**Kick-off memo: robot vacuum with mop**

Sales wants a self-driving floor cleaner that vacuums and wipes in one pass. It is for homes with hard floors, rugs, pets and stairs, where nobody wants to prepare the room first. We plan 60,000 a year. It is a middle-priced product: cost matters in every part, but it must map rooms and clean in lanes.

**Size and handling**
- Pass under furniture 105 mm off the floor, and turn on the spot between chair legs 400 mm apart.
- At most 3.5 kg, filled.

**Cleaning**
- Carry 0.2 kg of water and 0.1 kg of dust.
- Clean a main lane at least 130 mm wide, and sweep to within 20 mm of an inside corner.
- At least 1.5 kPa of suction at the fan.

**Driving**
- At least 0.25 m/s on hard floor.
- Cross 14 mm door sills with the mop taken off.
- Notice furniture ahead or at either side at a push of no more than 6 N.
- Stop before stairs when driving forward.
- One press must stop every motor, even if the software hangs.

**Power**
- Rated 14.4 V, 48 W. Run 40 minutes at that rating and recharge within 8 hours.
- It uses our existing charging station: 19 V, 1 A, two sprung contacts 95 mm apart that press up from below, and a 38 kHz infrared beacon.

**Environment and care**
- Indoors, with fine dust, long hair and dripping water. Owners empty, refill and clear hair without tools.

**Making it**
We assemble and test in-house. Our suppliers cover the usual appliance trades: sheet metal, springs, die casting, plastics and rubber moulding, turned and headed parts, extrusion, sintering, wire forming, textiles, die-cut goods, printing and electronics assembly. Moulds are affordable at this volume.

Please come back with a layout, the main calculations and an honest list of what will need testing.

---

## What the rooms ask of it

I take 2.7 kg dry, an estimate, plus 0.3 kg of water and dust: 3.0 kg, or 29 N. Three cases size the machine:

- **Sill:** a 14 mm step against a 68 mm tyre. The lever is √(34² − 20²) = 27.5 mm. With half the weight on one wheel, that is 14.7 N × 27.5 mm = 0.40 N m.
- **Corner:** a round body of radius 165 mm leaves (√2 − 1) × 165 = 68 mm to the corner.
- **Stairs:** the edge must be seen before the caster or a drive wheel reaches it.

## Choosing the layout

| Question | Chosen | Alternative | Why it loses |
|---|---|---|---|
| Plan | Disc, 330 mm | Square front, 330 mm wide | Its corners swing at 233 mm radius and need 467 mm; the legs stand 400 mm apart |
| Finding its way | Camera and line laser behind a front window | Spinning rangefinder on top | About 20 mm above the 90 mm lid makes 110 mm; the limit is 105 mm |
| Feeling furniture | Whole floating ring | Front half-ring | A push straight from the side lands on its end |
| Drive wheels | Sprung arms | Fixed axles | The floor is 12 mm up, so a 14 mm sill lifts the body and fixed wheels lose grip |
| Wetting the cloth | Felt wicks from an airtight tank | Pump | 0.2 l in 40 minutes is 5 ml/min, too little to justify a pump, hose and driver |

The top of the rim is at 91.5 mm. The caster, battery and boards are stacked at the front, the bin is in the middle, the blower is behind it, and the tank is under the tail.

## Keeping the tyres on the floor

Each gear case is also the swing arm, pivoting on its motor's axis. It drops 29°, or 25 mm at the tyre. The spring pulls 11.5 N on a 31 mm horn; over the 54 mm arm that gives 6.6 N at the tyre with the arm up. Fully dropped, the shorter spring leaves about 3 N.

Three stages (4 × 4 × 3.5) make 56:1. The wheel's dish covers the bearing boss, so its middle plane lies only 2 mm beyond the middle of the nearer bearing. From the weight that bearing carries 14.7 × 11.8 / 9.8 = 18 N. A jammed wheel puts 0.8 N m / 16.8 mm = 48 N on the last gear, and so 48 × 18.4 / 9.8 = 90 N on the other bearing. Both are small loads for a 686, which bears over 300 N at rest. The PA6 pinion's teeth are the weaker part: 48 / (3.9 × 0.8 × 0.3) = 51 MPa, about where moist PA6 yields. The current limit must come down, or the gear needs a stronger plastic.

The caster carrier's underside is a cone that starts 8 mm up and runs into a rounded shoulder, which is to lift the nose onto a sill. A tail roller protects the low rear end.

## Getting dust into the bin

The roller is 148 mm long, with bristles and two soft blades at 21 mm radius. Its housing swings on two stubs, 4 mm up and 1.6 mm down at the roller, so its own weight keeps the brush on the floor. Air passes a 54 × 15 mm inlet, the bin, the filter and the blower, and leaves through slots in the ring.

The side brushes stand 144 mm from the centre, almost on the diagonals, and sweep 75 mm. They reach 54 mm beyond the rim and leave 14 mm at the corner. Each hub clicks onto its spindle: two ribs in its rubber bore catch 0.25 mm deep in grooves. The square lets it on four ways round, but only two of them click; a quarter turn out, the squeezed ribs hold it by friction alone. The manual therefore tells owners to pull off a brush that has not clicked and refit it a quarter turn round. With a screw instead, owners would need a tool to reach the hair under it.

| Drive | Needed | Available |
|---|---|---|
| Wheel | 0.17 N m with drag at a third of the weight; 0.40 N m at a sill | 0.3 N m rated, 0.8 N m peak, 85 rpm |
| Roller | 2.3 N estimated weight of the brush unit × 0.6 friction × 21 mm = 0.03 N m | 0.055 N m rated, 1,400 rpm |
| Side brush | Bristle drag, to be measured | 0.04 N m, or 0.5 N at the tips, 160 rpm |

The roller's rated torque at full speed would be 8 W from a 10 W motor, so thick carpet will slow it.

## Feeling a chair leg

The ring slides 3 mm back and swings about a pin at its tail. Two springs hold it forward with 1.3 N each. The switches stand at 45°, so a side knock trips one and a frontal knock both. From ahead, the 0.4 mm gap and 0.8 mm switch stroke take 1.7 mm of ring travel, where the springs push back with 3.4 N. Only 1.3 mm then remains for braking, so the controller slows the robot down for obstacles it sees.

## Materials and processes at 60,000 a year

| Pieces | Material and process | What that asks of the shape |
|---|---|---|
| Chassis, ring, covers, housings, tank | ABS, injection moulded | Draft, walls mostly 1.5 to 2.5 mm, slides only for side openings |
| Bin, window, button, lid hinges | PC, injection moulded | Clear, infrared-passing or tough, as each needs |
| Plastic gears | Acetal and PA6, injection moulded | Pin gates clear of the teeth; slides for the grooves of the side spindles |
| Motor pinions | Brass, turned and hobbed | One pinion for all five brushed motors |
| Axles, caster stem | C10C steel, cold headed | Hexagons and head formed in the blow |
| Side brush hubs | TPU, injection moulded | Arms that bend over sills; ribs in the bore that spring off the core |
| Tyres | TPE, moulded over the wheels | A rib keys them |
| Blades; grommets | Silicone, die cut; EPDM, pressed | Flat outline; simple pull |
| Sensor bracket | PA6-GF30, injection moulded | Camera and laser share one stiff face |
| Roller bush | Bronze, sintered | Plain ring filled with oil |

Acetal runs against PA6 in the wheel and roller drives. In the side drives two identical acetal gears mesh, which saves a mould at the price of some wear.

Motors, blower, bearings, battery, camera, laser, filter, switches and bristles are bought.

## Power, leads and the stop button

Four 18650 cells hold 14.4 V × 2.6 Ah = 37 Wh. At 48 W that is 47 minutes. Charging at 0.6 A takes 4.3 hours plus the taper at the end.

One transistor feeds all drives. The pressed button opens it in hardware, without the controller.

Two-wire leads have four kinds of plug: one for brush motors, one for switches, one for the charging pads, and one for laser and speaker. None fits another group's socket. The blower's leads run in combs beside the bin. The button's lead has a 190 mm loop, so the top cover lifts clear while still plugged in.

## Building and opening it

Wheel arms, side drives, brush unit, bin and tank are built aside. The chassis takes the brush unit, arms, side drives, blower, sensors, battery and main board from above. The ring is lowered over it and held from below by a strip and a tail block. The top cover, bin and lid follow, then roller, guard, side brushes and tank.

Owners lift out the bin, pull off the tank and the side brushes, and unclip the guard to tilt out the roller. Changing the battery is a workshop job: six cover screws, the leads and the four carrier screws.

## Against the brief

| Target | Verdict |
|---|---|
| 105 mm furniture | Met: 91.5 mm |
| Turn between legs 400 mm apart | Met: 330 mm, or 353 mm over the side brushes' soft arms; their bristles reach further and bend |
| 3.5 kg filled | 3.0 kg estimated; to be weighed |
| 0.2 kg water | Met on paper: 185 cm² × 13 mm = 241 ml, less about 14 ml for bosses and filler, is 227 ml brim-full; with the curved wall 8 mm further in, it would be 197 ml. The filler's mouth hangs below the ceiling, so a tank filled level traps 167 cm² × 2.6 mm = 43 ml of air and takes only 184 ml. The filler therefore stands at the chamber's edge: tilted by 5° to 20° with that edge up, the tank keeps at most about 10 ml of air and takes 217 ml. The manual shows the tilt; filling to be tested |
| 0.1 kg dust | About 0.37 l ahead of the filter; to be tested with real dust |
| 130 mm lane | Met: about 140 mm across the bristle tips and 137 mm across the blades; two 4 mm strips under the guard's bars get suction only |
| 20 mm from a corner | Met: 14 mm |
| 1.5 kPa at the fan | Met by the blower's 2 kPa rating; loss to the roller to be tested |
| 0.25 m/s | Met: 85 rpm × 214 mm = 0.30 m/s |
| 14 mm sill | Torque suffices. A square edge asks for a grip of 27.5 / 20 = 1.4 and plain rubber gives about 1, so the 2.2 mm tread blocks must hook onto it; if they slip, they must be deeper or the tyre larger. Grip and the nose's climb to be tested |
| 6 N contact | 3.4 N from the springs ahead; switch force, friction and side pushes to be tested |
| Stairs | The front sensor leads the trailing caster's axle by 41 mm, or 0.14 s, but just after reversing by only 25 mm, or 0.08 s; to be tested |
| One-press stop | Provided in hardware; the circuit must also keep the transistor open once the button is let go, which isn't shown yet; to be tested |
| 14.4 V, 48 W, 40 minutes | 47 minutes at nominal capacity; aged cells to be tested. Below about 85% capacity they miss it, and the pack must be replaced or a larger one chosen |
| 8-hour charge | 4.3 hours plus taper; to be tested |
| Charging station | Pads 95 mm apart and 38 kHz receivers match it; docking to be tested |
| Mapping and lanes | Camera, laser and wheel encoders are there; to be tested |
| Dust, hair and dripping water | To be tested. Drips can run through the lid's gap and the hinge slots onto the main board; it needs a gutter under the slots or a coating, neither of which is in the model yet |
| Care without tools | Met for bin, tank, roller and side brushes, which clip on and pull off by hand, at a force to be tested; open for the caster wheel and tail roller, which snap in from below: if fingers can't free them, their jaws must open wider; missed for hair behind the drive wheels, which screws hold. The drive wheels have no cheap cure, so may that hair wait for the workshop? |
| Middle price | Not costed; parts and moulds must be priced before any mould is ordered |

Weak spots, all still open:
- Traction jacks the arms out at a sill. A dropped wheel therefore stops the drives at once only if the cliff sensors also see no floor, and otherwise after 2 s of backing off.
- No cliff sensor looks backward. Backing over a stair, the robot could fall on someone, so the controller lets it back only over floor that it has just driven across. The manual tells owners to keep the charging station, which it leaves backward, clear of stairs.
- The camera sees only forward; the mapping test must show whether that is enough.
- The wet cloth does not lift, so the tank must come off for rugs. That is preparing the room, so this need is missed: will Sales accept it, or is a motor to lift the cloth worth its price?

The model below has no cure for the hair behind the drive wheels, and none for the wet cloth on rugs. To do next:
1. Try the limit on backing, and a wheel dropped over an edge, on real stairs. If the robot falls, it needs cliff sensors at the rear or beside the wheels. This holds up the release.
2. Test the tank's filling and the pull that frees a side brush, both clicked in and a quarter turn out. This holds it up too.
3. Get both answers from Sales before moulds are ordered.

design.py (build123d, millimetres) builds the pieces and their assembly, and ends with product, the parts list, where each made piece names the folder of its shop programs. Its other words: bodies: what moves as one, the first standing still; joins: how the copies of a body hold; joints: a tree, each at 0 in the pose drawn; stops: copies that meet at the end of a range; couples: gears, screws, belts and cables; followers: pushed along until they touch; rolls: how it runs on the floor; springs: their two ends; cables: drawn only; order: each copy with the way it comes from, and how far; show: about six seconds of the product at work; along: threaded on before the wire is fixed; beside: lies by the product; bends: pressed aside as the other moves; limbs: a latch, tab or flap that bends as part of its piece; yearly: how many are made in a year; spec: the ratings, loads, sizes and flows of such a product; drives: what moves each axis; tools: tool points with their payload. Part 1 of 4:

FILE: design.py
"""Robot vacuum with mop. The front is toward -y, its left side toward +x."""
from functools import cache
from math import acos, asin, atan2, cos, degrees, hypot, pi, radians, sin, sqrt, tan

from build123d import *

SIDES = (1, -1)  # left, right
WALL, SHELL = 2, 2.5  # small mouldings, large shells
DRAFT = 1
RIB_DRAFT = 0.6
SHUT_OFF = 3  # lean of the faces along which a mould's halves close on each other
CORNER_R, ROOT_R = 1, 0.5  # inside corners between walls, and the roots of ribs and bosses
DIRECTOR_HALF, DIRECTOR_H, DIRECTOR_FLANK = 0.35, 0.35, 40  # the ridge that melts in an ultrasonic weld, drawn as moulded
LARGE, SMALL = 2.9, 2.2  # thread-forming screws
PILOT = {LARGE: 2.3, SMALL: 1.75}
CLEAR = {LARGE: 3.2, SMALL: 2.5}
BOSS = {LARGE: 5.8, SMALL: 4.6}
AXLE_BARB = 0.06  # each of the two stiff jaws that a steel axle clicks in between

# Body
BODY_R = 165
TOP_Z = 90
FLOOR_Z = 12
FLAT_R, SKIRT_R, SKIRT_Z = 132, 147, 16.5
LEDGE_R, LEDGE_Z = 151.5, 21
LUG_R = 158
DECK_Z = LEDGE_Z + SHELL
STEP_Y = 42
ROOT_Z = FLOOR_Z + 1  # ribs and bosses start inside the floor
SEAT_Z = 28  # top of the chassis' curbs and bosses
LABEL_AT, LABEL_SIZE = (0, 16.5), (86, 42)

# Bumper
RING_Z = (20.2, 87.5)
RING_FOOT_R = 164.2
RING_LUG_Z = 24
RIM_R, RIM_Z, GROOVE_Z = 151, 91.5, (80.6, 82.2)
TRAVEL, GUIDE_X, FORK_X = 3, 156, 159.5
SWING_Y, SWING_PIN_D = 155.5, 5  # the ring swings about a pin at its tail, which slides in a fork
SWING = degrees(asin(TRAVEL / 2 / FORK_X))  # 2.9 mm to either side at the nose
STRIP_R, STRIP_Z, STRIP_END_Y = 150.5, 17, 43.6
SCREW_R = 158
STRIP_ANGLES = [s * a for s in SIDES for a in (4.6, 26.4, 55.2, 80.2, 104.8)]
TAIL_ANGLES = (172, -172)
REST_ANGLES = (135, -135)
WINDOW_HALF, WINDOW_Z, WINDOW_CORNER = 97, (30, 83), 24
VENT_LENGTH, VENT_HEIGHTS = 76, range(52, 77, 5)
BUMP_SWITCH_X, BUMP_SWITCH_Y, BUMP_ANGLE, BUMP_Z, BUMP_GAP = 56, -132.5, 45, 27.6, 0.4
BUMP_SPRING_X, FINGER_Y, BUMP_SPRING = 24, -150.5, dict(wire=0.4, outer=5, coils=11, free=21.5, fitted=16)  # 1.3 N each
TAIL_Y, TAIL_Z, TAIL_ROLLER_D = 154, 10, 10

# Top
PLATE_R, LID_R, LID_GAP, LID_Z = 147.5, 121, 0.6, 87.2
RECESS_Z, SKIRT_FOOT_Z = 84.5, 83
TONGUE_HALF, TONGUE_Y, TONGUE_CORNER = 29, -54, 12
BUTTON_Y, BUTTON_D = -82, 32
EYE_Y, EYE_SIZE = -131, (18, 6)
HINGE_X, HINGE_Y, HINGE_Z, HINGE_WIDTH = 35.5, -126, 83, 10
HINGE_PEG_YS, HINGE_PEG_D, HINGE_SLOT_Y = (-101, -93), 2.6, (-122, -91.5)
LID_OPEN, HINGE_STOP_Z, HINGE_REST_Y, HINGE_REST_Z = 95, 86, -88, 82.7
LATCH_Y, LATCH_Z, STRIKE_T = 92, RECESS_Z - 1, 0.5  # the lid can sink 2.4 here
STUB_D, KEEPER_PITCH, KEEPER_T = 4.4, 13, 1.21
LID_KEEPER_XS = [s * HINGE_X + t * (HINGE_WIDTH / 2 + 3.7) for s in SIDES for t in SIDES]
COVER_LEGS = [(s * x, y, z) for s in SIDES for x, y, z in ((107, -45, 71), (95, 60, 34), (61, 98, 34))]
BUTTON_BOARD_Z = 77
BUTTON_BOARD_HOLES = [(s * 18, y) for s in SIDES for y in (-65, -100)]

# Gears: module and teeth of pinion and wheel in each stage
SHIFT, BACKLASH = 0.3, 0.06
PINION_TEETH, FINE, PINION_WIDTH, PINION_BORE = 12, 0.5, 4, 2.28
WHEEL_STAGES = ((FINE, 12, 48), (0.6, 12, 48), (0.8, 12, 42))
SIDE_TEETH = 40
IDLER_TEETH, ROLLER_TEETH = 50, 44
MOTOR_HOLES = [(0, 8), (0, -8)]
GEAR_PIN_D, GEAR_PIN_SEAT, MOTOR_SHAFT_D, MOTOR_BOSS = 2, 1.97, 2.3, 1.2  # each pin is shut in between two blind holes
ARM_PINS = ((GEAR_PIN_D, 0.7, 12), (3, 0.5, 14))  # diameter, foot and length of the pins of a wheel drive's first and second gear

# Drive wheels
TYRE_D, TYRE_WIDTH, TREAD_BLOCKS, WHEEL_X = 68, 17, 22, 112.5
RIM_D = 58
AXLE_D, AXLE_FLATS, AXLE_ZS, AXLE_TAP = 6, (5, 8), (-15.3, -10.6, 10, 12.4), 7
ARM_X, ARM_WIDTH, CASE_WALL = 122.5, 14.5, 1.5
PIVOT_Y, PIVOT_Z = -53, 42
GEAR_US = [sum(m * (a + b) / 2 for m, a, b in WHEEL_STAGES[:k]) for k in range(4)]
ARM_LENGTH = GEAR_US[-1]
ARM_TILT = degrees(asin((PIVOT_Z - TYRE_D / 2) / ARM_LENGTH))
WHEEL_Y = PIVOT_Y + ARM_LENGTH * cos(radians(ARM_TILT))
ARM_RADII = (12.4, 19.6)
ARM_DROP = 29  # degrees, 25 mm at the tyre
ARM_SCREWS, NOSE_SCREW = [(41.5, 15.5), (41.5, -15.5)], (-7, 0)
JOURNAL_D, ARM_STUB_D = 31.4, 8
HORN_LEAN, HORN_FRONT, HORN_BACK, SPRING_X, SPRING_Z = 13, 8, 5.6, 131.5, 73
ARM_SPRING = dict(wire=0.9, outer=8, coils=40, free=51, fitted=76)  # 6.6 N at the tyre
WELL_X, WELL_Y = (100.3, 140.4), (-73, STEP_Y)
SLOT_X, SLOT_Y = (102.8, 123, 137.8), (-45.5, 16.4, 34.5)
ROOF_Z = 61.5
SCRAPER_Y, SCRAPER_Z = 30, 55.5
WELL_EARS = [(96, 30), (96, -27), (144.6, -14), (116, -77.5)]
DROP_SWITCH_X, DROP_SWITCH_Y = 131, -38.2  # behind the horn, which trips it at 22 mm of drop

# Main brush
ROLLER_Y, ROLLER_Z, ROLLER_R, CORE_R, ROLLER_HALF = -49, 21, 21, 14, 74
ROW_SWEEP, TUFT_PITCH = 7.4, 3.6
BLADE_PEGS, BLADE_SEAT = [(x, 9) for x in (-55, 0, 55)], 0.45
CHAMBER_R, CHAMBER_HALF = 22, 76.5
GUARD_HALF, GUARD_Y, GUARD_Z, MOUTH_Y = 87.5, (-74, -11), (5, 7), (-67, -32)
BAR_X, CATCH_X, CATCH_Y, CATCH_HALF, SCOOP_HALF = 28.7, 39, -20, 4, 5
CHAMBER_OUTER, HOOK_Y, HOOK_REACH, HOOK_SLOT_Z = CHAMBER_R + 1.7, ROLLER_Y - CHAMBER_R + 0.7, 2.2, (9.5, 12.5)
CATCH_TOP, CATCH_LEDGE_X, CATCH_LEDGE_Z, CATCH_BARB, GUARD_SWING = 21.5, CATCH_X + 7.25, 10.5, 0.8, 18  # each catch lets go at 4 N
FLOAT_Y, FLOAT_Z, FLOAT_LIFT, FLOAT_TAIL, FLOAT_TAB_Y = 0, 17, 4.7, 20, ROLLER_Y - CHAMBER_OUTER - 4
FLOAT_DROP = degrees(asin((FLOAT_Z - FLOOR_Z - SHELL) / (FLOAT_Y - FLOAT_TAB_Y)))  # its weight presses bristles, blades and lip onto the floor by up to 1.6
SOCKET_FLATS, SPIGOT_FLATS, SOCKET_DEPTH = 7, 6.6, 5  # the play lets the roller tilt out
BLADE_HALF, BLADE_ROOT = ROLLER_HALF - SOCKET_DEPTH - 0.3, 5.5
FLOAT_KEEPER_X = 91.5
OUTLET_HALF, OUTLET_Z, BACK_Y = 27, (43, 58), -12
DUCT_LIP = 8  # free length of the seal's lip: it still presses on the bin with the housing at its lowest
DUCT_START, DUCT_SLOPE = (-58, 43.5), 24
IDLER_V = FINE * (ROLLER_TEETH + IDLER_TEETH) / 2
MOTOR_V = IDLER_V + FINE * (IDLER_TEETH + PINION_TEETH) / 2
BUSH, BUSH_SHOULDER, DRIVE_DEPTH = (10, 14, 2.5), 1, 9
DRIVE_SCREWS, DRIVE_TOP_SCREW = [(17, 20), (-17, 20)], (0, 49)
DRIVE_LUG, DRIVE_LUG_Z = 7, (6, 7.8)  # width and floor of the cover's lugs, in which the two long screws lie sunk, clear of the wheel's encoder

# Side brushes
BRUSH_X, BRUSH_Y = 100, -104
HUB_R, HUB_ARM_R, SWEEP_R, HUB_ARM_DROOP, TUFT_Z = 13.5, 32, 75, 9, 4.6
DISH_R, DISH_Z = 34, 16.4
SNAP_X, SNAP_Z, SNAP_D = 2.8, 11.5, 1.6  # two round ribs in a hub's bore click 0.25 deep into grooves of its spindle
SIDE_PITCH = FINE * (PINION_TEETH + SIDE_TEETH) / 2
SIDE_PINS = [(SIDE_PITCH * cos(radians(30)), s * SIDE_PITCH / 2) for s in SIDES]
SIDE_SCREWS, SIDE_BOSS_Z = [(27, 0), (-2.2, 16.9), (-2.2, -16.9)], 32
SIDE_CASE_R, SIDE_LID_Z, SIDE_PIN_SLOT = 12.6, (42.6, 44.2), 0.35

# Caster, pads, cliff sensors
CASTER_Y, CUP_R, CUP_Z, SOCKET_Z = -114.5, 23.5, 34, 46
TRAIL, CASTER_D, CASTER_WIDTH, CARRIER_RIM_Z = 8, 26, 22, 28.6
CARRIER_CONE_Z = 14  # the carrier's underside rises to here as a cone, which rides up a sill
STEM_D, STEM_HEAD_D, STEM_ZS, STEM_GROOVE_D, STEM_GROOVE_Z = 4, 7, (25.4, 26.8, SOCKET_Z + 2.8), 3.2, (SOCKET_Z + 0.1, SOCKET_Z + 0.8)
PAD_X, PAD_Y, PAD_SIZE, PAD_T, PAD_BEND = 47.5, -112, (25, 20), 0.46, 0.5
PAD_TAB_HALF, PAD_NECK, PAD_FOLD, PAD_TOE = 2.9, SHELL + 1 + PAD_T, 0.3, 3
PAD_FACE = PAD_SIZE[0] / 2 - PAD_BEND - PAD_T - 0.3
CLIFFS = ((147.5, 0), (153, 62), (153, -62))  # radius and angle from the front

# Tank and cloth
TANK_R, TANK_Y, TANK_Z, TANK_WALL = 161, 44, 4, 2
WATER_R, BRIM_Z, GRIP_Y = 148, 16.5, 120
NOTCH_HALF, NOTCH_Y = 31, 143.5
TANK_LIP_HALF, TANK_LIP_Y, TANK_RIB_X = 94, 31, 33
PEGS = [(s * 76, 88.5) for s in SIDES]
WICKS, WICK_SIZE = [(x, 63) for x in (-53.5, 0, 53.5)], (13, 6)
AIR_HOLE, PORE_D = (29, 56), 1  # the tank is airtight, so water leaves only as a dry cloth draws air in here; a wet one shuts the hole
FILL_AT, FILL_TURN = (113, 63), 120  # at the chamber's edge, with the plug's tab along it, so that a tilted tank lets its air out
FILL_TAB, GROMMET_D, GROMMET_L, GROMMET_Z = 23, 16, 9.6, 31
FLUTES, FLUTE_D, FLUTE_R = 6, 3.5, 4.6  # in a grommet's bore: number, diameter and pitch radius
HOOK_R, HOOK_WIDTH, HOOK_ANGLES = 147, 16, (19, 66)
CLOTH_T = 4  # its pile is pressed to 3 under the tank

# Bin, air path, battery, boards, sensors
BIN_HALF, BIN_Y, BIN_Z, BIN_SLOPE, BIN_WALL = 74.5, (-6.5, 68), (DECK_Z, 76.6), 2, 2
BIN_LID_Z, BIN_EDGE, BIN_CATCH_Z, BIN_CATCH_HALF, LID_GASKET_T = 78, BIN_HALF + 1.3, 64.5, 5.6, 2
BIN_RIB_PITCH = 4
FILTER_HALF, FILTER_Y = 50, (48, 58)
HANDLE_Y, HANDLE_Z, HANDLE_X, HANDLE_HOLE = 31, 82.2, 66, 1.97
BAY_X, BAY_Y, BAY_Z = 79.8, (-9, 71), 74
KEY_Y, KEY_X, JOG_X = 48.5, 78.5, 76.3  # a bin that is turned round lands with its ribs on the jogs of the bay's walls
JOG_Y = (sum(BIN_Y) - KEY_Y - 6, sum(BIN_Y) - KEY_Y + 6)
FLAP_Z, FLAP_LAP, FLAP_T, FLAP_OPEN = OUTLET_Z[1] + 2, 3, 0.5, 70
FAN_Y, FAN_R, FAN_Z = 111, 36, 54
FAN_EARS = [(38, 93), (-38, 93), (-32, 138)]
HOOD_HALF, HOOD_Y, HOOD_Z = 48, (BAY_Y[1] + 0.3, 146), (30, 52)
HOOD_EARS = [(s * 52.5, y) for s in SIDES for y in (82, 116)]
SUCTION_HALF, SUCTION_Z, SUCTION_GAP = 38, (34.5, 46.5), 4.2
COMB_X, COMB_YS, COMB_Z = -89.5, (24, 46), (44, 56)
SPEAKER_AT, SPEAKER_D = (-113, 62), 23
BATTERY_Y, BATTERY_Z, BATTERY_SIZE = -90, 37, (134, 37, 19)
CARRIER_Z = 57.5
CARRIER_LEGS = [(s * x, y) for s in SIDES for x, y in ((70.5, -119), (73, -80))]
BOARD_X, BOARD_Y, BOARD_Z, BOARD_T = 68, (-127, -68), 63, 1.6
BOARD_HOLES = [(s * x, y) for s in SIDES for x, y in ((62, -122), (62, -73), (36, -112))]
BRACKET_Y, BRACKET_Z, BRACKET_SCREWS = -143.5, (30.5, 80), [(s * 33, -130) for s in SIDES]
CAMERA_Z, CAMERA_HOLES, LASER_Z = 67, (-10, 10), 43
SWITCH_SIZE, SWITCH_REACH, SWITCH_STROKE = (12.8, 5.8, 6.5), 4.6, 3.2  # it trips after 0.8
TERMINALS = [(0, 11), (0, -11)]
# Sockets of the main board: ways, place along the edge, edge (0 front, 90 left, 180 rear, 270 right)
SOCKETS = {"wheel L": (6, -85, 90), "drop L": (2, -96.5, 90), "cliff L": (3, -105, 90), "side L": (2, -113.5, 90),
           "wheel R": (6, -85, 270), "drop R": (2, -96.5, 270), "cliff R": (3, -105, 270), "side R": (2, -113.5, 270),
           "bump L": (2, 54, 0), "dock": (2, 21, 0), "cliff F": (3, 12, 0), "camera": (4, 0, 0), "laser": (3, -11, 0), "bump R": (2, -54, 0),
           "roller": (2, 24, 180), "button": (6, -2, 180), "fan": (4, -34, 180), "speaker": (3, -46, 180)}
# Of the two-wire leads only the brush motors have JST PH plugs. The others fit no socket but their own kind's: leads, and half the distance between their wires
KEYED = {"Switch": (("drop L", "drop R", "bump L", "bump R"), 0.625), "Low-volt": (("laser", "speaker"), 1.25), "Dock": (("dock",), 1.25)}
KEY_OF = {name: key for key, (names, _) in KEYED.items() for name in names}
POWER_X, POWER_PITCH, POWER_ROW = 14, 3.96, 18.5  # the pack's JST VH header
ENCODER_TAB = 16.6
RECEIVER_X, RECEIVER_Y, RECEIVER_TOE, RECEIVER_PITCH = 45, -121.5, 25, 2.54  # two receivers look through the window past the bracket, which shades each from the other side


# ---------------------------------------------------------------- features that many pieces use

def oblong(x, y, z, r, shrink=0.0):
    """A rectangle's outline at height z, with corners of radius r, set in by shrink."""
    (x0, x1), (y0, y1) = sorted(x), sorted(y)
    wire = Wire.make_rect(x1 - x0 - 2 * shrink, y1 - y0 - 2 * shrink, Plane(((x0 + x1) / 2, (y0 + y1) / 2, z)))
    return Face(wire).fillet_2d(max(r - shrink, 0.2), wire.vertices()).outer_wire() if r else wire


class Block(BasePartObject):
    """A block that spans x and y at z[0] and narrows by its draft toward z[1]."""

    def __init__(self, x, y, z, r=0, draft=DRAFT, mode=Mode.ADD):
        shrink = abs(z[1] - z[0]) * tan(radians(draft))
        super().__init__(Solid.make_loft([oblong(x, y, z[0], r), oblong(x, y, z[1], r, shrink)], ruled=True), mode=mode)


class Post(BasePartObject):
    """A round post or cored hole of diameter d at z[0] that narrows by its draft toward z[1]."""

    def __init__(self, d, z, draft=0.0, mode=Mode.ADD):
        height, foot = abs(z[1] - z[0]), Plane((0, 0, z[0]), (1, 0, 0), (0, 0, z[1] - z[0]))
        post = Solid.make_cone(d / 2, d / 2 - height * tan(radians(draft)), height, foot) if draft else Solid.make_cylinder(d / 2, height, foot)
        super().__init__(post, mode=mode)


def both(half):
    return -half, half


def about(middle, half):
    return middle - half, middle + half


def sided(side, span):
    return tuple(side * v for v in span)


def polar(r, angle, z=0):
    """A place at radius r and an angle from the front; its y axis points at the centre."""
    return Rot(0, 0, angle) * Pos(0, -r, z)


def outline(points, plane=Plane.XY):
    """A flat face through the points; a third number rounds that corner."""
    face = Face(Wire.make_polygon([p[:2] for p in points]))
    for p in (p for p in points if len(p) > 2):
        face = face.fillet_2d(p[2], [face.vertices().sort_by_distance((*p[:2], 0))[0]])
    return plane * (face if face.normal_at().Z > 0 else -face)


def section(*points):
    """A half section (r, z) to revolve about z."""
    return outline(points, Plane.XZ)


def slab(face, z, draft=0.0):
    """A face of the xy plane as a solid from z[0] to z[1]."""
    face = Pos(0, 0, z[0]) * face
    if z[1] < z[0]:
        face = -face
    return Solid.extrude_taper(face, (0, 0, z[1] - z[0]), draft) if draft else Solid.extrude(face, (0, 0, z[1] - z[0]))


def rounded(body, r, end):
    """The body with its lowest (0) or highest (-1) edges rounded."""
    return body.solid().fillet(r, body.edges().group_by(Axis.Z)[end])


def rounded_ends(body, r):
    """The body with the edges of both its ends along x rounded."""
    faces = body.faces().sort_by(Axis.X)
    return body.solid().fillet(r, [*faces[0].edges(), *faces[-1].edges()])


def rooted(body, z, r):
    """A rib, curb or boss with a radius round its root, on a patch of the floor whose top is at z."""
    bounds = body.bounding_box()
    with BuildPart(mode=Mode.PRIVATE) as patch:
        Block((bounds.min.X - 1.2 * r, bounds.max.X + 1.2 * r), (bounds.min.Y - 1.2 * r, bounds.max.Y + 1.2 * r), (z, bounds.min.Z), draft=0)
        add(body)
        fillet(level(patch.edges(Select.NEW), z), r)
    return patch.part


def level(edges, z):
    """The edges that lie flat at a height."""
    return edges.filter_by(lambda edge: all(abs((edge @ t).Z - z) < 1e-3 for t in (0, 0.5, 1)))


def director(start, end):
    """An energy director along x or y that hangs from z = 0."""
    x, y = ((min(span) - DIRECTOR_HALF, max(span) + DIRECTOR_HALF) for span in zip(start, end))
    return Block(x, y, (0, -DIRECTOR_H), draft=DIRECTOR_FLANK, mode=Mode.PRIVATE)


def gear_outline(module, teeth, shift):
    """Involute teeth, 20 degrees, with one tooth on +x."""
    pitch, involute = module * teeth / 2, lambda a: tan(a) - a
    base, root, tip = pitch * cos(radians(20)), pitch - module * (1.25 - shift), pitch + module * (1 + shift - 0.1 * (shift > 0))
    start = max(base, root)
    half = lambda r: (pi / 2 + 2 * shift * tan(radians(20)) - BACKLASH / module) / teeth + involute(radians(20)) - involute(acos(min(base / r, 1)))
    at = lambda k, r, s: (r * cos(2 * pi * k / teeth + s * half(r)), r * sin(2 * pi * k / teeth + s * half(r)))
    edges = []
    for k in range(teeth):
        for s in SIDES:
            edges.append(Edge.make_three_point_arc(*(at(k, r, s) for r in (start, (start + tip) / 2, tip))))
            if root < start:
                edges.append(Edge.make_line(at(k, root, s), at(k, start, s)))
        edges += [Edge.make_line(at(k, tip, -1), at(k, tip, 1)), Edge.make_line(at(k, root, 1), at(k + 1, root, -1))]
    face = Face(Wire(edges))
    return face if face.normal_at().Z > 0 else -face


def meshing(angle, teeth, other_teeth, direction):
    """The angle of a gear that lies in the given direction from a gear at this angle and meshes with it."""
    return direction + 180 + 180 / other_teeth - (angle - direction) * teeth / other_teeth


def hull(circles):
    """The outline of a belt round circles (x, y, r) that are listed counterclockwise."""
    pairs = list(zip(circles, [*circles[1:], circles[0]]))
    normals = [atan2(b[1] - a[1], b[0] - a[0]) - acos((a[2] - b[2]) / hypot(b[0] - a[0], b[1] - a[1])) for a, b in pairs]
    on = lambda c, t: (c[0] + c[2] * cos(t), c[1] + c[2] * sin(t))
    edges = []
    for (a, b), before, t in zip(pairs, [normals[-1], *normals], normals):
        edges += [Edge.make_three_point_arc(on(a, before), on(a, before + (t - before) % (2 * pi) / 2), on(a, t)), Edge.make_line(on(a, t), on(b, t))]
    return Face(Wire(edges))


def stadium(length, width):
    return hull([(s * (length - width) / 2, 0, width / 2) for s in SIDES])


@cache
def saddle(depth):
    """A seat for a stub along x at the origin, open toward +z, with two pilots for its keeper."""
    top = STUB_D / 2 + 0.2
    with BuildPart() as seat:
        add(Rot(0, 0, 90) * slab(stadium(KEEPER_PITCH + 4.4, 4.4), (top, -depth), -RIB_DRAFT))
        add(Rot(0, 0, 90) * Rot(90, 0, 0) * slab(hull([(0, 0, STUB_D / 2 + 0.1), (0, 6, STUB_D / 2 + 0.25)]), both(4)), mode=Mode.SUBTRACT)
        with Locations(*[(0, y) for y in both(KEEPER_PITCH / 2)]):
            Post(PILOT[SMALL], (top, top - 6.2), mode=Mode.SUBTRACT)
    return seat.part


@cache
def switch_seat(depth):
    """A pocket for a microswitch that lies on z = 0 with its front face on y = 0 and its plunger toward -y."""
    width, height, length = SWITCH_SIZE
    with BuildPart() as seat:
        Block(both(width / 2 + 1.4), (-1.4, length + 1.4), (4, -depth), r=1, draft=-RIB_DRAFT)
        Block(both(width / 2 + 0.05), (0, length + 0.1), (0, 5), draft=0, mode=Mode.SUBTRACT)
        Block(both(width / 2 - 0.8), (-3, length + 3), (1.4, 5), draft=-DRAFT, mode=Mode.SUBTRACT)
        Block(both(width / 2 - 0.8), (0.8, length - 0.8), (0, -depth), mode=Mode.SUBTRACT)
    return seat.part


@cache
def axle_snap(d, half, depth):
    """The room for an axle along x at the origin that snaps in from depth below it."""
    throat = d / 2 - AXLE_BARB
    with BuildPart() as room:
        with BuildSketch(Plane.YZ):
            Circle(d / 2 + 0.02)
            add(outline([(-throat, 0), (-throat, -d / 2), (-d / 2 - 0.2, -depth), (d / 2 + 0.2, -depth), (throat, -d / 2), (throat, 0)]))
        extrude(amount=half, both=True)
    return room.part


# ---------------------------------------------------------------- chassis

SIDE_DRIVES = [Pos(s * BRUSH_X, BRUSH_Y) * Rot(0, 0, 90 + s * 45) for s in SIDES]
CLIFF_PLACES = [polar(r, a) for r, a in CLIFFS]
BUMP_SWITCHES = [Pos(s * BUMP_SWITCH_X, BUMP_SWITCH_Y) * Rot(0, 0, s * BUMP_ANGLE) for s in SIDES]
PAD_TABS = [(s * PAD_X + t * (PAD_SIZE[0] - PAD_T) / 2, PAD_Y) for s in SIDES for t in SIDES]


def cups(t):
    cup = lambda d, z: rounded(Post(d + 2 * t, z, RIB_DRAFT, mode=Mode.PRIVATE), CORNER_R + t, -1)
    return [Pos(0, CASTER_Y) * cup(2 * CUP_R, (FLOOR_Z - 2, CUP_Z + t)), *[Pos(*p) * cup(GROMMET_D, (LEDGE_Z - 1, GROMMET_Z + t)) for p in PEGS]]


def step_y(t, z):
    """The face of the step down from the tank's bay to the floor, grown into the wall by t."""
    return STEP_Y - t - (LEDGE_Z + t - z) * tan(radians(DRAFT))


@cache
def under_chassis(t):
    """The room below the chassis' floor, grown into the wall by t."""
    corner = CORNER_R + t / 2
    with BuildPart() as room:
        revolve(section((0, -40), (300, -40), (300, LEDGE_Z + t), (SKIRT_R - t, LEDGE_Z + t, corner), (SKIRT_R - 0.4 - t, SKIRT_Z + 0.75 * t, 3 - t),
                        (FLAT_R - 0.15 * t, FLOOR_Z + t, 20 - t), (0, FLOOR_Z + t)), Axis.Z)
        add(Plane.YZ * slab(outline([(step_y(t, 0), 0), (STEP_Y - t, LEDGE_Z + t, corner), (200, LEDGE_Z + t), (200, 0)]), both(200)))
        with Locations(*SIDE_DRIVES):
            add(Solid.revolve(section((0, 5), (DISH_R + 0.3 * t + 3.2, 5), (DISH_R + 0.3 * t + 3.2, FLOOR_Z - 1 + t), (20 + 0.3 * t, DISH_Z + t), (0, DISH_Z + t)), 360, Axis.Z))
        if t < WALL:  # the cups' walls are thinner than the shell's
            add(cups(t))
    return room.part


def wheel_well():
    """The curb round the left wheel with the two saddles of its arm.."""
    floor = FLOOR_Z + SHELL
    lean = (SEAT_Z - floor) * tan(radians(RIB_DRAFT))
    with BuildPart() as well:
        Block(WELL_X, WELL_Y, (SEAT_Z, ROOT_Z), r=3, draft=-RIB_DRAFT)
        with Locations((WELL_X[0], PIVOT_Y)):
            Block((0.1, WALL), both(14), (PIVOT_Z - 8, SEAT_Z - 1), draft=-RIB_DRAFT)
        with Locations((WELL_X[1], PIVOT_Y)):
            Block((-WALL, -0.15), both(ARM_STUB_D / 2 - 0.3), (PIVOT_Z - 2, SEAT_Z - 1), draft=-RIB_DRAFT)
        cove = outline([(WELL_X[0] - 2, ROOT_Z), (WELL_X[0] - 2, floor), (WELL_X[0] - lean, floor, CORNER_R), (WELL_X[0], SEAT_Z), (WELL_X[0] + 1, SEAT_Z), (WELL_X[0] + 1, ROOT_Z)])
        add(Plane.XZ * slab(cove, (-WELL_Y[0] - 3, -WELL_Y[1] + 3)))
        rear, lean = WELL_Y[1], (SEAT_Z - DECK_Z) * tan(radians(RIB_DRAFT))
        cove = outline([(rear + 2, DECK_Z - 1), (rear + 2, DECK_Z), (rear + lean, DECK_Z, CORNER_R), (rear, SEAT_Z), (rear - 1, SEAT_Z), (rear - 1, DECK_Z - 1)])
        add(Plane.YZ * slab(cove, (WELL_X[0] + 3, WELL_X[1] - 3)))
        Block((WELL_X[0] + WALL + 0.15, WELL_X[1] - WALL - 0.15), (WELL_Y[0] + WALL, WELL_Y[1] - WALL), (SEAT_Z, ROOT_Z), r=1, draft=RIB_DRAFT, mode=Mode.SUBTRACT)
        with Locations(Plane.YZ * Pos(PIVOT_Y, PIVOT_Z)):
            Post(JOURNAL_D + 0.4, about(WELL_X[0], 4), mode=Mode.SUBTRACT)
            Post(ARM_STUB_D + 0.3, about(WELL_X[1], 4), mode=Mode.SUBTRACT)
    return well.part


def spring_trough():
    """Seats the left bumper spring, and widens toward the front so that the spring can lean with the ring.."""
    mouth, end = FINGER_Y + 6, FINGER_Y + BUMP_SPRING["fitted"]
    plan = lambda grow, front, back: outline([(BUMP_SPRING_X + s * (half + grow), y) for s in SIDES for half, y in ((4.7, front), (2.75, back))[::s]])
    with BuildPart() as trough:
        add(slab(plan(1.35, mouth, end + 1.4), (BRACKET_Z[0], ROOT_Z), -RIB_DRAFT))
        add(slab(plan(0, mouth - 1, end), (BUMP_Z - 2.55, BRACKET_Z[0] + 1), -RIB_DRAFT), mode=Mode.SUBTRACT)
        add(slab(plan(-0.4, mouth + 1.4, end - 1), (BUMP_Z, ROOT_Z), DRAFT), mode=Mode.SUBTRACT)
    return trough.part


@cache
def bay_wall():
    """The left wall of the bin's bay with its jog.."""
    wall, r, end, (front, back), (jog_front, jog_back) = 1.3, 1.5, HOOD_HALF + 3, BAY_Y, JOG_Y
    inside = [(BAY_X, front), (BAY_X, jog_front, r), (JOG_X, jog_front, r), (JOG_X, jog_back, r), (BAY_X, jog_back, r), (BAY_X, back, r), (end, back)]
    outside = [(end, back + wall), (BAY_X + wall, back + wall, r + wall), (BAY_X + wall, jog_back - wall, r), (JOG_X + wall, jog_back - wall, r),
               (JOG_X + wall, jog_front + wall, r), (BAY_X + wall, jog_front + wall, r), (BAY_X + wall, front)]
    return slab(outline(inside + outside), (BAY_Z, ROOT_Z), -0.55)


def floor_ribs():
    """The grid under the bin and the battery's cradle.."""
    with BuildPart() as grid:
        Block(both(BAY_X + 0.5), about(3, 0.6), (BIN_Z[0] - 0.5, ROOT_Z), draft=-RIB_DRAFT)
        for x, top in ((17, BIN_Z[0] - 0.5), (50, BIN_Z[0]), (70, BIN_Z[0] - 0.5)):
            with Locations((x, 0), (-x, 0)):
                Block(both(0.6), (3, STEP_Y), (top, ROOT_Z), draft=-RIB_DRAFT)
    with BuildPart() as cradle:
        Block(both(66), about(BATTERY_Y + 6, 0.6), (SEAT_Z, ROOT_Z), draft=-RIB_DRAFT)
        with Locations((44, 0), (-44, 0)):
            Block(both(0.6), about(BATTERY_Y, 12), (BATTERY_Z, ROOT_Z), draft=-RIB_DRAFT)
    return [rooted(ribs.part, FLOOR_Z + SHELL, ROOT_R) for ribs in (grid, cradle)]


def chassis_ribs():
    """Guides of the bin, rear wall, wells, seats and saddles of both sides.."""
    with BuildPart() as ribs:
        guide_z, slope = (BIN_Z[0] + 8, ROOT_Z), 1.45
        for x, y in ((JOG_X, 10), (BAY_X, 54)):
            Block((BIN_HALF - slope, x + 0.5), about(y, 0.6), guide_z, draft=-RIB_DRAFT)
        for y in ((BIN_Y[0] - 2, BIN_Y[0] + slope), (BIN_Y[1] - slope, BAY_Y[1] + 0.5)):
            Block(about(60, 0.6), y, guide_z, draft=-RIB_DRAFT)
        rear_wall = Solid.revolve(section((PLATE_R - 4, DECK_Z), (PLATE_R - 4, DECK_Z - 1), (PLATE_R + 2.5, DECK_Z - 1), (PLATE_R + 2.5, DECK_Z), (PLATE_R + 0.7, DECK_Z, CORNER_R),
                                          (PLATE_R, GROOVE_Z[0] - 0.5), (PLATE_R - 1.4, GROOVE_Z[0] - 0.5), (PLATE_R - 2.1, DECK_Z, CORNER_R)), 90, Axis.Z)
        add(rear_wall & Block((HOOD_HALF + 6, 200), (STEP_Y + 4, 200), (DECK_Z - 1, TOP_Z), mode=Mode.PRIVATE))
        for angle, r in ((39, BAY_X + 25), (49.3, BAY_X + 15)):
            add(Rot(0, 0, angle) * rooted(Block((r, PLATE_R - 1), both(0.65), (DECK_Z + 9, DECK_Z - 1), draft=-RIB_DRAFT, mode=Mode.PRIVATE), DECK_Z, ROOT_R))
        add([wheel_well(), spring_trough(), BUMP_SWITCHES[0] * Pos(0, 0, BUMP_Z - SWITCH_SIZE[1] / 2) * switch_seat(12),
             Pos(FLOAT_KEEPER_X, FLOAT_Y, FLOAT_Z) * saddle(FLOAT_Z - ROOT_Z)])
        mirror(about=Plane.YZ)
    return ribs.part


def make_chassis():
    floor = FLOOR_Z + SHELL
    side_bosses = [(place * Pos(*p)).position for place in SIDE_DRIVES for p in SIDE_SCREWS]
    bosses = [*[(s * x, y, SEAT_Z) for s in SIDES for x, y in WELL_EARS], *[(*p, SEAT_Z) for p in CARRIER_LEGS], *[(p.X, p.Y, SIDE_BOSS_Z) for p in side_bosses],
              *[(*p, BRACKET_Z[0]) for p in BRACKET_SCREWS], *[p for p in COVER_LEGS if p[1] > 0], *[(*p, HOOD_Z[0]) for p in HOOD_EARS]]
    posts = [Pos(x, y) * Rot(0, 0, 90) * Post(BOSS[LARGE], (top, ROOT_Z), -RIB_DRAFT) for x, y, top in bosses]
    free_posts, rim_posts = ([post for post, (x, y, _) in zip(posts, bosses) if (hypot(x, y) > SKIRT_R - 8) == at_rim] for at_rim in (False, True))
    pilots = Part([Pos(x, y) * Post(PILOT[LARGE] + 0.1, (top, ROOT_Z), DRAFT) for x, y, top in bosses]) - under_chassis(1.4)
    plinth = Block(both(PAD_SIZE[0] / 2 + 2.3), both(PAD_SIZE[1] / 2 + 2.3), (FLOOR_Z - 1, FLOOR_Z + 4), r=1.5, draft=-20)
    plinths = [Pos(s * PAD_X, PAD_Y) * plinth & under_chassis(1) for s in SIDES]
    with BuildPart() as chassis:
        Post(2 * LEDGE_R, (FLOOR_Z - 1, DECK_Z))
        with Locations(*[polar(0, a) for a in (20, -20, *REST_ANGLES)]):  # greased lugs that carry the bumper
            Block(both(6), (-LUG_R, -LEDGE_R + 2), (LEDGE_Z, DECK_Z), r=1.5, draft=0)
        for s in SIDES:  # forks that stop it fore and aft and let it float sideways
            Block(sided(s, (LEDGE_R - 2, FORK_X)), (-8, 11), (LEDGE_Z, DECK_Z), r=1.5, draft=0)
            Block(sided(s, (GUIDE_X - 2.5, BODY_R)), (-1.5, 1.5 + TRAVEL), (LEDGE_Z, DECK_Z), draft=0, mode=Mode.SUBTRACT)
        Block(both(13), (LEDGE_R - 2, SWING_Y + TRAVEL + 2), (LEDGE_Z, DECK_Z), r=1.5, draft=0)  # fork of its pin
        Block(both(SWING_PIN_D / 2 + 0.15), (LEDGE_R + 0.3, BODY_R), (LEDGE_Z, DECK_Z), r=1, draft=0, mode=Mode.SUBTRACT)
        add(under_chassis(SHELL), mode=Mode.INTERSECT)
        cove = outline([(STEP_Y - 6, ROOT_Z), (STEP_Y - 6, floor), (step_y(SHELL, floor), floor, SHELL / 2), (step_y(SHELL, floor + 3), floor + 3), (STEP_Y, floor + 3), (STEP_Y, ROOT_Z)])
        add(Plane.YZ * slab(cove, both(WELL_X[0] + 1)))
        curb = slab(hood_plan(0), (HOOD_Z[0], DECK_Z - 1), -RIB_DRAFT) - slab(hood_plan(1.8), (HOOD_Z[0], DECK_Z - 1), RIB_DRAFT)
        for walls, r in ((cups(WALL), CORNER_R), (Pos(0, CASTER_Y) * Post(8, (SOCKET_Z, CUP_Z + 1), -RIB_DRAFT, mode=Mode.PRIVATE), CORNER_R), (curb, CORNER_R),
                         ([bay_wall(), bay_wall().mirror(Plane.YZ)], 0.8)):
            add(walls)
            fillet(chassis.edges(Select.NEW).filter_by_position(Axis.Z, ROOT_Z, TOP_Z), r)
        with Locations(SPEAKER_AT):
            Post(SPEAKER_D + 3, (DECK_Z + 3, DECK_Z - 1), -RIB_DRAFT)
            fillet(chassis.edges(Select.NEW), ROOT_R)
            Post(SPEAKER_D + 0.1, (DECK_Z + 3, DECK_Z), mode=Mode.SUBTRACT)
        for y in COMB_YS:  # combs that hold the leads of blower and speaker
            Block((COMB_X - 5.5, -BAY_X - 0.6), about(y, 0.6), (COMB_Z[1], ROOT_Z), draft=-RIB_DRAFT)
            Block(about(COMB_X, 2.6), about(y, 2), (COMB_Z[0], COMB_Z[1] + 1), draft=-DRAFT, mode=Mode.SUBTRACT)
        add(free_posts)
        fillet(chassis.edges(Select.NEW).filter_by_position(Axis.Z, floor - 0.1, TOP_Z), ROOT_R)
        add(floor_ribs())
        add([chassis_ribs(), *rim_posts])
        in_wells = chassis.edges().filter_by_position(Axis.Z, floor - 0.1, LEDGE_Z - 2).filter_by(lambda edge: edge.length > 4 and WELL_X[0] + 4 < abs(edge.center().X) < WELL_X[1] - 3.5)
        for y, r in ((WELL_Y[0] + WALL + 0.1, ROOT_R), (step_y(SHELL, floor), 0.8)):
            fillet(in_wells.filter_by_position(Axis.Y, *about(y, 0.15)), r)
        add(under_chassis(0), mode=Mode.SUBTRACT)

        with Locations(*SIDE_DRIVES):
            add(Solid.revolve(section((0, DISH_Z), (7.7, DISH_Z), (7.8, LEDGE_Z + 1), (7.75, DECK_Z), (0, DECK_Z)), 360, Axis.Z))
            Post(11, (DISH_Z - 1, DECK_Z + 1), -RIB_DRAFT, mode=Mode.SUBTRACT)
        with Locations(*CLIFF_PLACES):
            add([slab(stadium(25, 10.2), (LEDGE_Z + 1, z), DRAFT) for z in (SKIRT_Z + 0.5, SEAT_Z - 1)])
            add([slab(stadium(22.1, 7.1), (18.5, SEAT_Z + 1), -RIB_DRAFT / 2), slab(stadium(20, 5.6), (19, FLOOR_Z), -RIB_DRAFT)], mode=Mode.SUBTRACT)
        add(plinths)
        with Locations(*PAD_TABS):
            Block(both(0.55), both(3), (FLOOR_Z - 2, FLOOR_Z + 4), draft=0, mode=Mode.SUBTRACT)
        with Locations(LABEL_AT):
            Block(both(LABEL_SIZE[0] / 2 + 0.4), both(LABEL_SIZE[1] / 2 + 0.4), (FLOOR_Z - 1, FLOOR_Z + 0.25), r=3.4, draft=0, mode=Mode.SUBTRACT)
        with Locations((0, CASTER_Y)):
            Post(STEM_D + 0.2, (CUP_Z - 1, SOCKET_Z), mode=Mode.SUBTRACT)
        with Locations(*[(s * FLOAT_KEEPER_X, FLOAT_Y + y) for s in SIDES for y in both(KEEPER_PITCH / 2)]):
            Post(PILOT[SMALL], (FLOAT_Z, FLOOR_Z + 1.3), mode=Mode.SUBTRACT)
        add([pilots, slab(guard_plan(1), (FLOOR_Z - 1, LEDGE_Z - 2)), *[slab(wheel_slot(s), (FLOOR_Z - 1, DECK_Z + 1)) for s in SIDES]], mode=Mode.SUBTRACT)
        relief = outline([(SLOT_Y[0] + 5, 11.5), (SLOT_Y[0] + 5, DECK_Z + 1), (SLOT_Y[0] - 9, DECK_Z + 1)])  # for the dropped arms
        add([Plane.YZ * slab(relief, sided(s, SLOT_X[1:])) & Block(both(200), both(100), (16, SEAT_Z), draft=0, mode=Mode.PRIVATE) for s in SIDES], mode=Mode.SUBTRACT)
    return chassis.part


def wheel_slot(side):
    (inner, middle, outer), (front, step, back) = SLOT_X, SLOT_Y
    return outline([(side * x, y, r) for x, y, r in ((inner, front, 1), (outer, front, 4), (outer, step, 2), (middle, step, 1), (middle, back, 1), (inner, back, 1))])


def pad_shape(tab):
    """A charging contact, face down on z = 0; tab lists the corners of each tab's section, from the outside in."""
    half = PAD_SIZE[0] / 2
    right = [(half, 0, PAD_BEND + PAD_T), *tab, (half - PAD_T, PAD_T, PAD_BEND)]
    with BuildPart() as pad:
        with BuildSketch(Plane.XZ):
            add(outline(right + [(-x, *rest) for x, *rest in right[::-1]]))
        extrude(amount=PAD_TAB_HALF, both=True)
        Block(both(PAD_FACE), both(PAD_SIZE[1] / 2), (0, PAD_T), r=0.8, draft=0)
    return pad.part


def make_pad():
    """Its tabs are folded down on the chassis' floor."""
    outer = PAD_SIZE[0] / 2
    inner, top = outer - PAD_T, PAD_NECK + PAD_T
    toe = inner - PAD_FOLD - PAD_TOE
    return pad_shape([(outer, top, PAD_FOLD + PAD_T), (toe, top), (toe, PAD_NECK), (inner, PAD_NECK, PAD_FOLD)])


def make_label():
    with BuildPart() as label:
        with BuildSketch():
            RectangleRounded(*LABEL_SIZE, 3)
        extrude(amount=0.25)
    return label.part


def make_coil(spring):
    with BuildPart() as coil:
        Post(spring["outer"], (0, spring["fitted"]))
        Post(spring["outer"] - 2 * spring["wire"], (0, spring["fitted"]), mode=Mode.SUBTRACT)
    return coil.part


def make_bumper_spring():
    return make_coil(BUMP_SPRING)


def make_arm_spring():
    return make_coil(ARM_SPRING)


def make_keeper():
    with BuildPart() as keeper:
        with BuildSketch():
            RectangleRounded(6.6, KEEPER_PITCH + 7, 1.5)
            with Locations(*[(0, y) for y in both(KEEPER_PITCH / 2)]):
                Circle(CLEAR[SMALL] / 2, mode=Mode.SUBTRACT)
        extrude(amount=KEEPER_T)
    return keeper.part


# ---------------------------------------------------------------- bumper

RING_SCREWS = [polar(SCREW_R, a) for a in (*STRIP_ANGLES, *TAIL_ANGLES)]
RING_POSES = [Pos(0, 0), Pos(0, TRAVEL), *[Pos(0, SWING_Y + TRAVEL / 2) * Rot(0, 0, s * SWING) * Pos(0, -SWING_Y) for s in SIDES]]  # the ends of its float


@cache
def ring_skin(inset):
    """All that lies inside the bumper's outer face, set in by inset."""
    return Solid.make_cone(RING_FOOT_R - inset, BODY_R - inset, RING_Z[1] - RING_Z[0], Plane.XY.offset(RING_Z[0]))


def window_prism(grow):
    face = Face(oblong(both(WINDOW_HALF), WINDOW_Z, 0, WINDOW_CORNER, -grow))
    return Plane.XZ * slab(face, (100, 180))


def make_bumper_ring():
    rest_z = (DECK_Z + 0.05, DECK_Z + WALL)
    with BuildPart() as ring:
        add(ring_skin(0))
        add(ring_skin(SHELL), mode=Mode.SUBTRACT)
        with Locations(*RING_SCREWS):
            Block(both(2.3), (-5.2, 2.3), (RING_LUG_Z, RING_Z[0]), r=2.2)
            Block(both(2.3), (-5.2, 2.3), (RING_LUG_Z, 27), r=2.2)
            Post(PILOT[SMALL], (RING_Z[0], 27), mode=Mode.SUBTRACT)
        with Locations(*[polar(0, a) for a in (*REST_ANGLES, 90, -90, 180)]):  # pads that ride on the chassis
            Block(both(6), (-RING_FOOT_R + 1, -152.5), rest_z, r=1, draft=0)
        with Locations((0, SWING_Y)):
            Post(SWING_PIN_D, (rest_z[0], RING_Z[0]), RIB_DRAFT)
            Post(SWING_PIN_D - 2.6, (rest_z[1], RING_Z[0] + 1.4), DRAFT, mode=Mode.SUBTRACT)
        for s, switch in zip(SIDES, BUMP_SWITCHES):  # guides, fingers for the springs, and slanted ones for the switches
            Block(sided(s, (GUIDE_X, RING_FOOT_R - 1)), both(1.5), (rest_z[0], RING_Z[0]), draft=0)
            Block(about(s * BUMP_SPRING_X, 3.9), (-BODY_R, FINGER_Y + 2.5), rest_z, draft=0)
            Block(about(s * BUMP_SPRING_X, 3.9), (FINGER_Y - 1.6, FINGER_Y), (rest_z[1], BUMP_Z + 2.8), draft=RIB_DRAFT)
            for t in SIDES:
                Block(about(s * BUMP_SPRING_X + t * 3.3, 0.6), (FINGER_Y - 1, FINGER_Y + 2.5), (rest_z[1], BUMP_Z + 2.8), draft=RIB_DRAFT)
            Block(about(s * BUMP_SPRING_X, 2.7), (FINGER_Y, FINGER_Y + 3), (BUMP_Z - 2.55, BUMP_Z), draft=0, mode=Mode.SUBTRACT)
            face = -SWITCH_REACH - BUMP_GAP
            corners = [tuple((switch * Pos(s * x, y)).position)[:2] for x, y in ((-5, face), (5, face), (5, face - 1.6))]
            add(slab(outline([*corners, (corners[2][0], -160), (corners[0][0], -160)]), rest_z))
            with Locations(switch):
                Block(both(5), (face - 1.6, face), (rest_z[1], BUMP_Z + 2), draft=RIB_DRAFT)
        add(ring_skin(0), mode=Mode.INTERSECT)
        add(window_prism(0), mode=Mode.SUBTRACT)
        with BuildSketch(Plane.XZ.offset(-150)):  # exhaust slots
            with Locations(*[(0, z) for z in VENT_HEIGHTS]):
                SlotOverall(VENT_LENGTH, 2.6)
        extrude(amount=-20, mode=Mode.SUBTRACT)
    return ring.part


def make_bumper_rim():
    """Slopes down into the groove round the top cover, and forms that groove's floor."""
    z, (under, floor) = RING_Z[1], GROOVE_Z
    with BuildPart() as rim:
        revolve(section((BODY_R, z), (BODY_R - 0.1, RIM_Z, 2.8), (159.5, RIM_Z, 4), (RIM_R, 87.4, 0.6), (RIM_R - 0.1, floor), (PLATE_R - 0.5, floor), (PLATE_R - 0.5, under),
                        (RIM_R + 1.6, under), (RIM_R + 1.7, 86), (160, RIM_Z - 2.2), (161, RIM_Z - 2.2), (161.1, z - 2), (BODY_R - SHELL - 0.1, z - 2), (BODY_R - SHELL - 0.05, z)), Axis.Z)
    return rim.part


def make_window():
    with BuildPart() as window:
        add((ring_skin(0) - ring_skin(SHELL + 0.3)) & window_prism(-0.15))
        add((ring_skin(SHELL) - ring_skin(SHELL + 1.2)) & window_prism(2))
        add(ring_skin(SHELL + 0.3) & window_prism(-2), mode=Mode.SUBTRACT)
    return window.part


def make_bumper_strip():
    with BuildPart() as strip:
        revolve(section((STRIP_R, RING_Z[0]), (STRIP_R + 0.1, STRIP_Z), (RING_FOOT_R - 0.1, STRIP_Z, 2.6), (RING_FOOT_R, RING_Z[0])), Axis.Z)
        Block(both(200), (STRIP_END_Y, 200), (RING_Z[0] + 0.1, STRIP_Z - 1), draft=-DRAFT, mode=Mode.SUBTRACT)
        with Locations(*[pose.inverse() * place for place in CLIFF_PLACES for pose in RING_POSES]):
            add(slab(stadium(25.8, 11), (RING_Z[0], STRIP_Z - 1), -DRAFT), mode=Mode.SUBTRACT)
        with Locations(*[(s * BRUSH_X, BRUSH_Y - TRAVEL / 2) for s in SIDES]):
            Post(22, (RING_Z[0], STRIP_Z - 1), -DRAFT, mode=Mode.SUBTRACT)
        with Locations(*RING_SCREWS[:len(STRIP_ANGLES)]):
            Post(CLEAR[SMALL], (STRIP_Z, RING_Z[0]), mode=Mode.SUBTRACT)
            Post(4.7, (STRIP_Z - 1, STRIP_Z + 1.8), mode=Mode.SUBTRACT)
        Block(both(1.5), (-161.5, -157.2), (STRIP_Z - 1, STRIP_Z + 1.8), r=1, draft=0, mode=Mode.SUBTRACT)
    return strip.part


def make_tail_block():
    top, bottom, half = RING_Z[0], TAIL_Z - 3, NOTCH_HALF - 2.5
    screws = RING_SCREWS[len(STRIP_ANGLES):]
    with BuildPart() as block:
        Block(both(half), (SKIRT_R - 2, 170), (top, bottom), r=3)
        Post(2 * RING_FOOT_R, (top, bottom), DRAFT, mode=Mode.INTERSECT)
        fillet(block.edges().group_by(Axis.Z)[0], 1)
        room = Block(both(half - 1.6), (SKIRT_R - 0.4, 170), (top, bottom + 1.6), r=1.5, mode=Mode.PRIVATE)
        add(room & Post(2 * RING_FOOT_R - 3.2, (top, bottom), DRAFT, mode=Mode.PRIVATE), mode=Mode.SUBTRACT)
        with Locations((0, TAIL_Y)):
            add(slab(stadium(30, 15.4), (TAIL_Z + 7.2, bottom + 1), -DRAFT))
            Block(both(19), both(2.8), (TAIL_Z + 2.6, bottom + 1), r=1, draft=-DRAFT)
            Block(both(11.5), (4, 12), (TAIL_Z + 7.1, bottom + 1), draft=-DRAFT)
        for s, place in zip(SIDES, screws):
            with Locations(place):
                Post(7.8, (top, bottom + 1), -DRAFT)
            Block(sided(s, (19.2, half - 1)), (154, 170), (top, bottom + 1), draft=-DRAFT)
        Post(2 * RING_FOOT_R, (top, bottom), DRAFT, mode=Mode.INTERSECT)
        with Locations(*screws):
            Post(4.8, (top - 1.4, bottom - 1), -DRAFT, mode=Mode.SUBTRACT)
            Post(CLEAR[SMALL], (top, bottom), mode=Mode.SUBTRACT)
        with Locations((0, TAIL_Y)):
            add(slab(stadium(27, 12.4), (TAIL_Z + 5.7, bottom - 1), -DRAFT), mode=Mode.SUBTRACT)
        add(Pos(0, TAIL_Y, TAIL_Z) * axle_snap(2, 16.2, 3.1), mode=Mode.SUBTRACT)
    return block.part

def make_tail_roller():
    r = TAIL_ROLLER_D / 2
    with BuildPart() as roller:
        revolve(section((1.07, 0), (1.27, -12.8), (2.2, -12.8), (2.3, -10), (r - 0.5, -9.5, 2), (r, 0), (r - 0.5, 9.5, 2), (2.3, 10), (2.2, 12.8), (1.27, 12.8)), Axis.Z)
    return roller.part


# ---------------------------------------------------------------- top cover and lid

def tongue(grow, z, draft):
    return Block(both(TONGUE_HALF + grow), (-170, TONGUE_Y + grow), z, TONGUE_CORNER + grow, draft, mode=Mode.PRIVATE)


def make_top_cover():
    under, floor, recess_r = TOP_Z - SHELL, RECESS_Z - SHELL, LID_R + LID_GAP
    with BuildPart() as cover:
        revolve(section((0, TOP_Z), (PLATE_R - 0.15, TOP_Z, 2.8), (PLATE_R, SKIRT_FOOT_Z), (PLATE_R - 1.8, SKIRT_FOOT_Z), (PLATE_R - 1.95, under), (0, under)), Axis.Z)
        add(Post(2 * recess_r + 3.2, (under + 0.5, floor), DRAFT, mode=Mode.PRIVATE) - tongue(-1.6, (under + 0.5, floor), -DRAFT))
        add(Post(2 * recess_r, (TOP_Z, RECESS_Z), DRAFT, mode=Mode.PRIVATE) - tongue(0, (TOP_Z, RECESS_Z), -DRAFT), mode=Mode.SUBTRACT)
        # collar of the bin bay, legs and saddles
        Block(both(BAY_X + 1.5), (BAY_Y[0] - 1.8, BAY_Y[1] + 1.5), (BAY_Z, floor + 0.5), r=3, draft=-RIB_DRAFT)
        Block(both(BAY_X - 0.3), (BAY_Y[0], BAY_Y[1] - 0.3), (BAY_Z, TOP_Z), r=1.2, draft=-RIB_DRAFT, mode=Mode.SUBTRACT)
        for x, y, z in COVER_LEGS:
            with Locations((x, y)):
                Post(9.4, (z, floor + 0.5), -RIB_DRAFT)
                Post(6.2, (z + WALL, RECESS_Z), -RIB_DRAFT, mode=Mode.SUBTRACT)
                Post(CLEAR[LARGE], (z, z + WALL), mode=Mode.SUBTRACT)
        add([Pos(x, HINGE_Y, HINGE_Z) * Rot(180, 0, 0) * saddle(under + 0.5 - HINGE_Z) for x in LID_KEEPER_XS])
        for s in SIDES:  # slots for the hinges; the wall over each is the open lid's stop, and a rest at its rear end backs the hinge's foot while the lid is cemented on
            Block(about(s * HINGE_X, HINGE_WIDTH / 2 + 2.2), (HINGE_SLOT_Y[1], HINGE_REST_Y + 1.8), (floor + 0.5, HINGE_REST_Z - WALL), draft=0)
            Block(about(s * HINGE_X, HINGE_WIDTH / 2 + 0.4), HINGE_SLOT_Y, (floor - 1, HINGE_STOP_Z), draft=0, mode=Mode.SUBTRACT)
            Block(about(s * HINGE_X, HINGE_WIDTH / 2 + 0.4), (HINGE_SLOT_Y[1], HINGE_REST_Y), (HINGE_REST_Z, TOP_Z), draft=0, mode=Mode.SUBTRACT)
            Block(about(s * 20, 0.6), (BRACKET_Y + 1.3, BRACKET_Y + 6), (BRACKET_Z[1], under + 0.5), draft=-RIB_DRAFT)
        with Locations(*BUTTON_BOARD_HOLES):
            Post(BOSS[SMALL], (BUTTON_BOARD_Z + BOARD_T, under + 0.5), -RIB_DRAFT)
            Post(PILOT[SMALL] + 0.1, (BUTTON_BOARD_Z + BOARD_T, under), DRAFT, mode=Mode.SUBTRACT)
        Block(both(6), about(LATCH_Y, 4), (floor - 1, TOP_Z), draft=0, mode=Mode.SUBTRACT)
        Block(both(7.8), about(LATCH_Y, 5.8), (LATCH_Z, TOP_Z), draft=0, mode=Mode.SUBTRACT)
        with Locations((0, BUTTON_Y)):
            Post(BUTTON_D + 0.5, (under - 1, TOP_Z), mode=Mode.SUBTRACT)
        add(Pos(0, EYE_Y) * slab(stadium(*EYE_SIZE), (under - 1, TOP_Z)), mode=Mode.SUBTRACT)
    return cover.part


def make_lid():
    with BuildPart() as lid:
        revolve(section((0, TOP_Z), (LID_R, TOP_Z, 0.25), (LID_R, TOP_Z - 0.6), (LID_R - 1.8, LID_Z), (0, LID_Z)), Axis.Z)
        Block(both(6), (LID_R - 3, LID_R), (TOP_Z - 0.6, LID_Z), draft=RIB_DRAFT)  # full thickness at the rear edge for the gate
        add(tongue(LID_GAP, (LID_Z - 1, TOP_Z + 1), 0), mode=Mode.SUBTRACT)
        with Locations(*[(s * HINGE_X, y) for s in SIDES for y in HINGE_PEG_YS]):
            Post(HINGE_PEG_D, (LID_Z + 0.5, LID_Z - 1.9))
            Post(HINGE_PEG_D, (LID_Z - 1.9, LID_Z - 2.4), 40)
    return lid.part


def make_lid_hinge():
    """A swan neck about its stubs on z."""
    inner, thick, top, half = 13.8, 4, LID_Z - HINGE_Z, HINGE_WIDTH / 2
    pegs = [y - HINGE_Y for y in HINGE_PEG_YS]
    with BuildPart() as hinge:
        with BuildSketch() as neck:
            Circle(inner + thick)
            Circle(inner, mode=Mode.SUBTRACT)
            add(outline([(-thick / 2, 0), (-thick / 2, -20), (20, -20), (20, top), (5, top)]), mode=Mode.INTERSECT)
            add(outline([(-thick / 2, 0), (-thick / 2, -inner - 1), (thick / 2, -inner - 1), (thick / 2, 0)]))
            add(outline([(inner + 1, top), (pegs[1] + 4, top), (pegs[1] + 4, top - thick), (inner + 1, top - thick)]))
            Circle(2.8)
        for s in SIDES:
            add(slab(neck.face(), (0, s * half), RIB_DRAFT))
            Post(STUB_D + 0.05, (s * (half - 0.5), s * (half + 6.2)), DRAFT)
            Post(2, (s * (half + 6.2), s * half), DRAFT, mode=Mode.SUBTRACT)
        with Locations(*[Plane.XZ * Pos(x, 0) for x in pegs]):
            Post(HINGE_PEG_D + 0.1, (-top - 1, 2.8 - top), mode=Mode.SUBTRACT)
    return hinge.part


def make_button():
    """It sits on the plunger of its switch; its flange only keeps it from being pulled out."""
    r, flange, plunger = BUTTON_D / 2, TOP_Z - SHELL - 0.4, BUTTON_BOARD_Z + BOARD_T + 7
    with BuildPart() as button:
        revolve(section((0, TOP_Z + 0.4), (r - 0.05, TOP_Z + 0.3, 0.8), (r, flange), (r + 1.5, flange), (r + 1.5, flange - 1.2), (r - 1.5, flange - 1.2),
                        (r - 1.6, TOP_Z - 1.4), (0, TOP_Z - 1.4)), Axis.Z)
        Post(5.7, (plunger - 2, TOP_Z - 1), -DRAFT)
        Post(3.48, (plunger - 2, plunger), mode=Mode.SUBTRACT)
        Block(both(4), both(0.55), (plunger - 2, TOP_Z - 2), mode=Mode.SUBTRACT)  # a slit lets the socket give
        Post(2.6, (plunger, TOP_Z - 1.4), DRAFT, mode=Mode.SUBTRACT)
    return button.part


def make_dock_eye():
    """The infrared window over the receiver of the remote control."""
    with BuildPart() as eye:
        add(slab(stadium(EYE_SIZE[0] - 0.1, EYE_SIZE[1] - 0.1), (0, SHELL)))
        add(slab(stadium(EYE_SIZE[0] + 3, EYE_SIZE[1] + 3), (-1.2, 0)))
        add(slab(stadium(EYE_SIZE[0] - 2.6, EYE_SIZE[1] - 2.6), (-1.2, SHELL - 1.3)), mode=Mode.SUBTRACT)
    return eye.part
